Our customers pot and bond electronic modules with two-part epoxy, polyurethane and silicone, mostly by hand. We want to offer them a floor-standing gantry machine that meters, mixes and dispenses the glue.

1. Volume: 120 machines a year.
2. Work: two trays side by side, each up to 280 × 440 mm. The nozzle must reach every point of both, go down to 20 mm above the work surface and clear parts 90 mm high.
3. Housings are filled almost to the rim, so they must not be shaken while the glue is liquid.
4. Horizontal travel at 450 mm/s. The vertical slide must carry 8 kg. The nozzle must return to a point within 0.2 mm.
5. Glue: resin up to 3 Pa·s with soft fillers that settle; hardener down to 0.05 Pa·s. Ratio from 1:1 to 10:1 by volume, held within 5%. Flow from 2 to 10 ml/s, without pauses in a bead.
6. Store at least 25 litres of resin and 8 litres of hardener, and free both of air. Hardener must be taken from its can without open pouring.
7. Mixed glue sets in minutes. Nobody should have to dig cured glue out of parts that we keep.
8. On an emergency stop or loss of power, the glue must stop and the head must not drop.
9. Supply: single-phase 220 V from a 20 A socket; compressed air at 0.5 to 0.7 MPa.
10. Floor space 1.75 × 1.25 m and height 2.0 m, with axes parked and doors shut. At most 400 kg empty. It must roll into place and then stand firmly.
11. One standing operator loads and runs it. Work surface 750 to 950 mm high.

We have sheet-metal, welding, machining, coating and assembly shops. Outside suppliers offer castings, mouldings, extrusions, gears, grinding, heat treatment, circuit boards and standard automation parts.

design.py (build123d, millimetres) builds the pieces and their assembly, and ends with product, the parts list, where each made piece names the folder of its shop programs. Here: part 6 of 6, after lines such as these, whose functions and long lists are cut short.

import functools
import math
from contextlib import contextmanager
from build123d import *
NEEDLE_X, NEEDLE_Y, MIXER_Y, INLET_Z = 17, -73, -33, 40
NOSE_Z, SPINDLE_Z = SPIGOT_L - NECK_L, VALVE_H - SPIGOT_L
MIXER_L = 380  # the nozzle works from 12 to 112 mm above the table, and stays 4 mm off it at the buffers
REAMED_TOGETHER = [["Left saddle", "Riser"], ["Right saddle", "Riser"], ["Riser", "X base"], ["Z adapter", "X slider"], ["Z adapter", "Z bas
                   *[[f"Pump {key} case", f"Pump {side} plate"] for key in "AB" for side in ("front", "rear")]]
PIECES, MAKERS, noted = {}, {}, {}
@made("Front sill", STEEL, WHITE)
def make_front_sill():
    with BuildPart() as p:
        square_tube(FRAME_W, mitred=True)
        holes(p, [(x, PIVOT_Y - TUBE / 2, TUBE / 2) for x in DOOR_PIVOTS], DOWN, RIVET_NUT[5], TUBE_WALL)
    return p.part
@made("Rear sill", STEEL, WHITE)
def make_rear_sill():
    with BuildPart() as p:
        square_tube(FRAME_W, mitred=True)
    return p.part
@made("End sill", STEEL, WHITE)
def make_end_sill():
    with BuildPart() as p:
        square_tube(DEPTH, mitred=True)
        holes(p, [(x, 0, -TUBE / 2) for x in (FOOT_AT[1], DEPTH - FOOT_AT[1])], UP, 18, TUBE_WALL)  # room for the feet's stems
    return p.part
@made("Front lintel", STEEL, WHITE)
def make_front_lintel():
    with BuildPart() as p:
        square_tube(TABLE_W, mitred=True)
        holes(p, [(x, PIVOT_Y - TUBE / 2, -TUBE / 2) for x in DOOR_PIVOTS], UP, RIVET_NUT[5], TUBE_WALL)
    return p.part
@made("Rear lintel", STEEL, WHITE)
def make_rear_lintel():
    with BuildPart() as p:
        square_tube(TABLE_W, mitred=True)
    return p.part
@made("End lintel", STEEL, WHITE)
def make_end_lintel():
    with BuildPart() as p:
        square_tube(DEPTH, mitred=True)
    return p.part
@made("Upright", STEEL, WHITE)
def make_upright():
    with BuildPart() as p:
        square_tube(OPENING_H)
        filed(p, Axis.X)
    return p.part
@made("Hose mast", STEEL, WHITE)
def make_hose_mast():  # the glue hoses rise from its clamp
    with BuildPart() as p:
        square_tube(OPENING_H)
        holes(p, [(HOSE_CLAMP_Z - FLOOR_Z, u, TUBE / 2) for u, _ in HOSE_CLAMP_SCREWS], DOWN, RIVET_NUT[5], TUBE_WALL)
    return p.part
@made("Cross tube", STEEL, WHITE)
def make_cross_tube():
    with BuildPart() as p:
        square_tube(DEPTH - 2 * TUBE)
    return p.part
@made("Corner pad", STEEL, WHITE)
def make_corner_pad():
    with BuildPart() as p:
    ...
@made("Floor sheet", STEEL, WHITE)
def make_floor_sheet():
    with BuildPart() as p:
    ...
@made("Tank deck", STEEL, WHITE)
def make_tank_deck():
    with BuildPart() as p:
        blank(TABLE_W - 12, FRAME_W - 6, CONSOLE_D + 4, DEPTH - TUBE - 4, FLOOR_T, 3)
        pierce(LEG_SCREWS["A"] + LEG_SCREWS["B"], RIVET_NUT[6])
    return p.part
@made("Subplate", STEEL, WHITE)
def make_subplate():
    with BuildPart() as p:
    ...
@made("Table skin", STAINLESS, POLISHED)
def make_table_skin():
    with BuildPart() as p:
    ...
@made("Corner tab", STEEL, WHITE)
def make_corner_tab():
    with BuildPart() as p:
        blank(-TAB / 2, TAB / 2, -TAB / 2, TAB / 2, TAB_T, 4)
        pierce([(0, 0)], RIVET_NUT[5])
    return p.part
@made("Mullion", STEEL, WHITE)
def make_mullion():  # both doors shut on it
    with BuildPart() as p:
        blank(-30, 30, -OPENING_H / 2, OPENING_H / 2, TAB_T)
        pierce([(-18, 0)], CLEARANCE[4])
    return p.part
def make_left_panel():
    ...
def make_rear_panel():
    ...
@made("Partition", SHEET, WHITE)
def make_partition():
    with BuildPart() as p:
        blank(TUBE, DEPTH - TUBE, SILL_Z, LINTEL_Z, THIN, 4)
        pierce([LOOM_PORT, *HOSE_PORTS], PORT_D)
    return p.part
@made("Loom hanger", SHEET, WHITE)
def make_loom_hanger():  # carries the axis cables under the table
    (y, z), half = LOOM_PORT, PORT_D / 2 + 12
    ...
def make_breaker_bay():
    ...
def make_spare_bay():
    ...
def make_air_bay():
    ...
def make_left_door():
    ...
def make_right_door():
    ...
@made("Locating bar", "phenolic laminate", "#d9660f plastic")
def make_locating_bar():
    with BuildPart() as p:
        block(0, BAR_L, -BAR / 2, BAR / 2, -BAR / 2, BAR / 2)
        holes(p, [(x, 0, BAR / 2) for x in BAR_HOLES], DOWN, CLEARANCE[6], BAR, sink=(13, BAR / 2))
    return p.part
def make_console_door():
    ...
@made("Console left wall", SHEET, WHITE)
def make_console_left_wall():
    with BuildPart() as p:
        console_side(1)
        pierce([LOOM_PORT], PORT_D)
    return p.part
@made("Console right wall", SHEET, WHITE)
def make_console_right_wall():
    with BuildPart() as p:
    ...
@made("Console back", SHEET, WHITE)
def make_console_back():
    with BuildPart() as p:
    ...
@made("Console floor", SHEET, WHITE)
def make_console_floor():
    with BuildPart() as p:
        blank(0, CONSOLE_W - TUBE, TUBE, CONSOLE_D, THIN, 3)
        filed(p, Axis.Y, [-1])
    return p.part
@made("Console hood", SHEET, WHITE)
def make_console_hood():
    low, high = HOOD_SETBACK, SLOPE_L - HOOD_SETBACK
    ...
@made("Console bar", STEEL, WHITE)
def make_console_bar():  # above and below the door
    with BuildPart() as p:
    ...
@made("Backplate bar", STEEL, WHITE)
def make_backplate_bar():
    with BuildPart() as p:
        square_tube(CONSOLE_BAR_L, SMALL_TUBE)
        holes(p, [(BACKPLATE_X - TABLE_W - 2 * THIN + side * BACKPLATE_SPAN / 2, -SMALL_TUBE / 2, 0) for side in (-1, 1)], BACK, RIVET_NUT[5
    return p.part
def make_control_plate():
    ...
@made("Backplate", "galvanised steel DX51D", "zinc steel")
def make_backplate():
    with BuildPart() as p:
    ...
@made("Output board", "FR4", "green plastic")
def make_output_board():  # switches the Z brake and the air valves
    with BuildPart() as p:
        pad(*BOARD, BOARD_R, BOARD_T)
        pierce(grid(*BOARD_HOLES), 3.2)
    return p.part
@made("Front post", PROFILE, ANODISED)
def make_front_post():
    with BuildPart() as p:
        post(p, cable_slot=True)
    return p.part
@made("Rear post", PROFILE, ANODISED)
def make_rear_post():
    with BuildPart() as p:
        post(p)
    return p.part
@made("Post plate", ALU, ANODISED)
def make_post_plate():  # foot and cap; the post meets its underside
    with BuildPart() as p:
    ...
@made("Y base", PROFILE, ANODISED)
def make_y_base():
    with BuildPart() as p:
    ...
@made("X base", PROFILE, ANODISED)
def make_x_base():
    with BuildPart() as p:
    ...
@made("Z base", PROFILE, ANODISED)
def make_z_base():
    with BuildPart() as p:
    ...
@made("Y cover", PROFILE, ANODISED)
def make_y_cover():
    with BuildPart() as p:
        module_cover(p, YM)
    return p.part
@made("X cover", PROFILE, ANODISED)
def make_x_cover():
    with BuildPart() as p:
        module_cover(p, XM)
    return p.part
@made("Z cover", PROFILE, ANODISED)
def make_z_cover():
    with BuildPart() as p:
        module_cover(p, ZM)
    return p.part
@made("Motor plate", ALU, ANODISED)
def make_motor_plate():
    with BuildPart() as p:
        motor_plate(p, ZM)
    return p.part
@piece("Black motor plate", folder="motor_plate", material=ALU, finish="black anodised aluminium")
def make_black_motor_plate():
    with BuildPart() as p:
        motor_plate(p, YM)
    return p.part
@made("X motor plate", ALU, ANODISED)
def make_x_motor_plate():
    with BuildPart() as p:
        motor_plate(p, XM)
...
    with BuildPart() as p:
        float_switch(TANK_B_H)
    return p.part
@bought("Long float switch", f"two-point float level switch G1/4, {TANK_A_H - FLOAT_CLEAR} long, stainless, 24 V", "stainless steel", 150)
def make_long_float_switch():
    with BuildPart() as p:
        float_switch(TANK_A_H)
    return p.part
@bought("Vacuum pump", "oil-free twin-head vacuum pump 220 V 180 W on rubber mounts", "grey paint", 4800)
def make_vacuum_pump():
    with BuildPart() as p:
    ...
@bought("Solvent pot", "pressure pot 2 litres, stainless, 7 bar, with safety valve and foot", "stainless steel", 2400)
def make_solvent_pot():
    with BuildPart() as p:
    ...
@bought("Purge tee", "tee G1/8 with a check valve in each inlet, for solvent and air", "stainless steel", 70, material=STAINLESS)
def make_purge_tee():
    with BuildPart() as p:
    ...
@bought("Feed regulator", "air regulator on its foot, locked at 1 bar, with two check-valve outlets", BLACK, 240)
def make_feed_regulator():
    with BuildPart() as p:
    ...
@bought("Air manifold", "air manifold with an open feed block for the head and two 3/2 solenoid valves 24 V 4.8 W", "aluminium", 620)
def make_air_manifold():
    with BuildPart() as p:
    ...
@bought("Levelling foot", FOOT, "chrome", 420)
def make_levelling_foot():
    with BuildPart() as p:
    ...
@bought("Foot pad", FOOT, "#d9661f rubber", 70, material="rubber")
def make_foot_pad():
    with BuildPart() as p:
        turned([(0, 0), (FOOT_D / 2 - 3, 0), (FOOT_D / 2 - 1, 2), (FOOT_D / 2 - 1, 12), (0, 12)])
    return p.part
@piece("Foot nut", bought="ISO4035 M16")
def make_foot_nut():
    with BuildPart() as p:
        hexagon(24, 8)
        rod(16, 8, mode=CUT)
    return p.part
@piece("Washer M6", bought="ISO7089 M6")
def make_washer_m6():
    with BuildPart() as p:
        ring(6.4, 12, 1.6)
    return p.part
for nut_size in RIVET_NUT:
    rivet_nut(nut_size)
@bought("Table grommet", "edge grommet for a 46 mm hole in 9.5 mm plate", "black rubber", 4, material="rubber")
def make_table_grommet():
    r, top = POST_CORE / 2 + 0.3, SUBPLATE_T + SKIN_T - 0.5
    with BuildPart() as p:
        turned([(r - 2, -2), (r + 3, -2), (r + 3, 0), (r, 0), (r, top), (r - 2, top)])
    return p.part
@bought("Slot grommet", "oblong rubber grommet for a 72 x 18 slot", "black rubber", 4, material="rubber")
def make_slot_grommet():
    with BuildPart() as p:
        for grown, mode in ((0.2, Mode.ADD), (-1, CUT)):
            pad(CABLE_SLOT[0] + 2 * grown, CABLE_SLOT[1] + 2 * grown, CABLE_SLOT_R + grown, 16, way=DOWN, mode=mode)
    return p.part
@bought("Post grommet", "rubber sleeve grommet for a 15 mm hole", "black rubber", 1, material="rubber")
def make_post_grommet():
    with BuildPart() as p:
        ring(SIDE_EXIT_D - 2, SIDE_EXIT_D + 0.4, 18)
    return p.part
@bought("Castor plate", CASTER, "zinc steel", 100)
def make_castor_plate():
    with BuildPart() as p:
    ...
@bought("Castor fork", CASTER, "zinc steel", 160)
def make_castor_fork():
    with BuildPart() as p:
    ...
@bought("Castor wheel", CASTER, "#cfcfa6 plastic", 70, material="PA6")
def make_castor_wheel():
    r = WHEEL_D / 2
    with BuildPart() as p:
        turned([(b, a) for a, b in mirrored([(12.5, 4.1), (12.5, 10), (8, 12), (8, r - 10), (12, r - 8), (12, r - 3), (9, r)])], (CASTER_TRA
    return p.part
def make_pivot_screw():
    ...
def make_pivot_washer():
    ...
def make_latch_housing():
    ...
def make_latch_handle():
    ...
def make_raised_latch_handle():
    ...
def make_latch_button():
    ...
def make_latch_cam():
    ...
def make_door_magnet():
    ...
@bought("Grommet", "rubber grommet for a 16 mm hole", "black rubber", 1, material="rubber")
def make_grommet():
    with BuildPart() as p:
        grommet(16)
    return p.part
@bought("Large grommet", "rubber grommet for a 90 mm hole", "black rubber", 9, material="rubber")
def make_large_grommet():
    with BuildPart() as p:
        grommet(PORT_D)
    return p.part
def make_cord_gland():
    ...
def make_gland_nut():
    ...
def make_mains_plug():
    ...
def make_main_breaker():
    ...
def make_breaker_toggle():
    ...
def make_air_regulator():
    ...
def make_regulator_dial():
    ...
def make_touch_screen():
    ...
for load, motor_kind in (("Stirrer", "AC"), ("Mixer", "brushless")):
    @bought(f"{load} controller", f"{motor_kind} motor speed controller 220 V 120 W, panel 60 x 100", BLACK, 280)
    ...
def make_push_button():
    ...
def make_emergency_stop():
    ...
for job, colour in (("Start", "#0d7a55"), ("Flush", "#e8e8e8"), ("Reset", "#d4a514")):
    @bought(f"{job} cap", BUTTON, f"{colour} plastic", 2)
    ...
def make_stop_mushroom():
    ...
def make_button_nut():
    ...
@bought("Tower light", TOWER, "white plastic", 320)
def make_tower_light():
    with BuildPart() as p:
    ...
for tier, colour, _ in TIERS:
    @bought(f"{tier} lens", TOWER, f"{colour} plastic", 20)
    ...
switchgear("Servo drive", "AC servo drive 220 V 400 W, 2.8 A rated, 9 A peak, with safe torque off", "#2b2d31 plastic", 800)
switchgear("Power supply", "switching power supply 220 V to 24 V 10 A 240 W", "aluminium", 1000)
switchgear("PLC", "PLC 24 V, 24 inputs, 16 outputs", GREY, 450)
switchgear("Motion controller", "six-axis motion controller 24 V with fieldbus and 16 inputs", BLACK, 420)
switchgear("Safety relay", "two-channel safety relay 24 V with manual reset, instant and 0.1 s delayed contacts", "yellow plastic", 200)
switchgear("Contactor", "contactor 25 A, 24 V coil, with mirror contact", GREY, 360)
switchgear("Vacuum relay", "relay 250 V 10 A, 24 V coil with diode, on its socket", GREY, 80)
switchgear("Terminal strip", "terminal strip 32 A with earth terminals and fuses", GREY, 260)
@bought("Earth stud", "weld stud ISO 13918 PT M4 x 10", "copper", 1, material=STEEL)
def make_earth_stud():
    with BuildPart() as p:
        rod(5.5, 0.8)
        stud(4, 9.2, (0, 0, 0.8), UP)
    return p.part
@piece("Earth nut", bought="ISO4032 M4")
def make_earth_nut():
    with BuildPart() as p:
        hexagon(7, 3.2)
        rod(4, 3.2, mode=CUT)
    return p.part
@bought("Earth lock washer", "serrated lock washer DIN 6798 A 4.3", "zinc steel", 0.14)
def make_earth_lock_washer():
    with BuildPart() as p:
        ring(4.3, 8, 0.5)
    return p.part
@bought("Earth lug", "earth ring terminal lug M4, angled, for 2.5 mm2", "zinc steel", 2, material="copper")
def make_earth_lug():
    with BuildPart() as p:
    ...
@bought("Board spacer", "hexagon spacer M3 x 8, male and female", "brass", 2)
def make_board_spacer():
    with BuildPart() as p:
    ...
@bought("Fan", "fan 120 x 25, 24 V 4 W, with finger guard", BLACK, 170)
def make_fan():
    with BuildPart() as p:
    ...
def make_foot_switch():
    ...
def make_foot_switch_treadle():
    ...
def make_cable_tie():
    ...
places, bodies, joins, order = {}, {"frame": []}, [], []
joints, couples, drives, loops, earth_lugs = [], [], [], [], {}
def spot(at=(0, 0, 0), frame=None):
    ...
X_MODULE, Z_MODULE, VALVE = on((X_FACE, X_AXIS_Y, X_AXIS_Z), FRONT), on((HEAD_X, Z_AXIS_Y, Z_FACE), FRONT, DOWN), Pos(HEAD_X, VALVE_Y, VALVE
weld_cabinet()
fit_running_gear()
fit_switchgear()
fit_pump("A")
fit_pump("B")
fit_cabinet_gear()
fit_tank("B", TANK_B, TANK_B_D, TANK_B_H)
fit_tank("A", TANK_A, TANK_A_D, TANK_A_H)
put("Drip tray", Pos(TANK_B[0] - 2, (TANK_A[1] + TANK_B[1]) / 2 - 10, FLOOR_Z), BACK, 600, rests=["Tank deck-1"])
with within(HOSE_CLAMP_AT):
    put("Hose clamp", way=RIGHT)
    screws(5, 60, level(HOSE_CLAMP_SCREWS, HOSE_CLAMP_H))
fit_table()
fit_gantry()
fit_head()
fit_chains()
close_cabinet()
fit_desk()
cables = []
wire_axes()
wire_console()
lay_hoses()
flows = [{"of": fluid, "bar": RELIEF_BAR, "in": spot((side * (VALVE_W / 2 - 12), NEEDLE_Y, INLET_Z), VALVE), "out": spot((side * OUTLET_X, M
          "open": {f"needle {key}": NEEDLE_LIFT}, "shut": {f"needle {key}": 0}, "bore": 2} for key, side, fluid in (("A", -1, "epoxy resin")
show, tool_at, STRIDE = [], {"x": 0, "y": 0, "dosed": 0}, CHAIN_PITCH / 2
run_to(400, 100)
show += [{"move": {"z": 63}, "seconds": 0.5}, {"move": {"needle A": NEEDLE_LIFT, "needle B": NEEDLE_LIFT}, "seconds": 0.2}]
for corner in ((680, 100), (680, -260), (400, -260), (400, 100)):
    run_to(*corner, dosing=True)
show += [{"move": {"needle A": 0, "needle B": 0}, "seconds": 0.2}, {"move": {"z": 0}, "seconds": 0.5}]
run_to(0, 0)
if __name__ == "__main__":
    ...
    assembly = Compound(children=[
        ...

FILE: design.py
        *[place * MAKERS["Button screw M3x12"]() for place in places["Button screw M3x12"]],  # Button screw M3x12
        *[place * make_chain_cable_clamp() for place in places["Chain cable clamp"]],  # Chain cable clamp
        *[place * MAKERS["Button screw M3x10 with thread lock"]() for place in places["Button screw M3x10 with thread lock"]],  # Button screw M3x10 with thread lock
        *[place * make_left_panel() for place in places["Left panel"]],  # Left panel
        *[place * make_breaker_bay() for place in places["Breaker bay"]],  # Breaker bay
        *[place * make_spare_bay() for place in places["Spare bay"]],  # Spare bay
        *[place * make_air_bay() for place in places["Air bay"]],  # Air bay
        *[place * make_main_breaker() for place in places["Main breaker"]],  # Main breaker
        *[place * make_breaker_toggle() for place in places["Breaker toggle"]],  # Breaker toggle
        *[place * make_cord_gland() for place in places["Cord gland"]],  # Cord gland
        *[place * make_gland_nut() for place in places["Gland nut"]],  # Gland nut
        *[place * make_air_regulator() for place in places["Air regulator"]],  # Air regulator
        *[place * make_regulator_dial() for place in places["Regulator dial"]],  # Regulator dial
        *[place * make_door_magnet() for place in places["Door magnet"]],  # Door magnet
        *[place * make_pivot_washer() for place in places["Pivot washer"]],  # Pivot washer
        *[place * make_left_door() for place in places["Left door"]],  # Left door
        *[place * make_pivot_screw() for place in places["Pivot screw"]],  # Pivot screw
        *[place * make_right_door() for place in places["Right door"]],  # Right door
        *[place * make_latch_housing() for place in places["Latch housing"]],  # Latch housing
        *[place * make_raised_latch_handle() for place in places["Raised latch handle"]],  # Raised latch handle
        *[place * make_latch_button() for place in places["Latch button"]],  # Latch button
        *[place * MAKERS["Button screw M3x5 with thread lock"]() for place in places["Button screw M3x5 with thread lock"]],  # Button screw M3x5 with thread lock
        *[place * make_latch_cam() for place in places["Latch cam"]],  # Latch cam
        *[place * make_console_door() for place in places["Console door"]],  # Console door
        *[place * make_latch_handle() for place in places["Latch handle"]],  # Latch handle
        *[place * make_mains_plug() for place in places["Mains plug"]],  # Mains plug
        *[place * make_rear_panel() for place in places["Rear panel"]],  # Rear panel
        *[place * make_foot_switch() for place in places["Foot switch"]],  # Foot switch
        *[place * make_foot_switch_treadle() for place in places["Foot switch treadle"]],  # Foot switch treadle
        *[place * make_cable_tie() for place in places["Cable tie"]],  # Cable tie
        *[place * make_control_plate() for place in places["Control plate"]],  # Control plate
        *[place * make_touch_screen() for place in places["Touch screen"]],  # Touch screen
        *[place * MAKERS["Stirrer controller"]() for place in places["Stirrer controller"]],  # Stirrer controller
        *[place * MAKERS["Mixer controller"]() for place in places["Mixer controller"]],  # Mixer controller
        *[place * make_emergency_stop() for place in places["Emergency stop"]],  # Emergency stop
        *[place * make_stop_mushroom() for place in places["Stop mushroom"]],  # Stop mushroom
        *[place * make_push_button() for place in places["Push button"]],  # Push button
        *[place * MAKERS["Reset cap"]() for place in places["Reset cap"]],  # Reset cap
        *[place * MAKERS["Flush cap"]() for place in places["Flush cap"]],  # Flush cap
        *[place * MAKERS["Start cap"]() for place in places["Start cap"]],  # Start cap
        *[place * make_button_nut() for place in places["Button nut"]],  # Button nut
        *[place * MAKERS["Button screw M3x10"]() for place in places["Button screw M3x10"]],  # Button screw M3x10
    ])

    for name, entry in PIECES.items():
        if threads := MAKERS[name]().features["threads"]:
            entry["threads"] = threads

    product = {
        "name": "Gantry glue dispensing robot",
        "yearly": 120,
        "pieces": PIECES,
        "bodies": bodies,
        "joins": joins,
        "joints": joints,
        "couples": couples,
        "drives": drives,
        "tools": [{"on": "Mixer tube-1", "at": spot((0, MIXER_Y, NOSE_Z - MIXER_L), VALVE), "payload_kg": 8}],  # the Z slide carries this load, not the tube
        "tolerances": {"together": REAMED_TOGETHER},
        "loops": loops,
        "cables": cables,
        "order": order,
        "show": show,
        "spec": {"grams": 343000, "volts": 220, "watts": 2500, "flows": flows},
    }
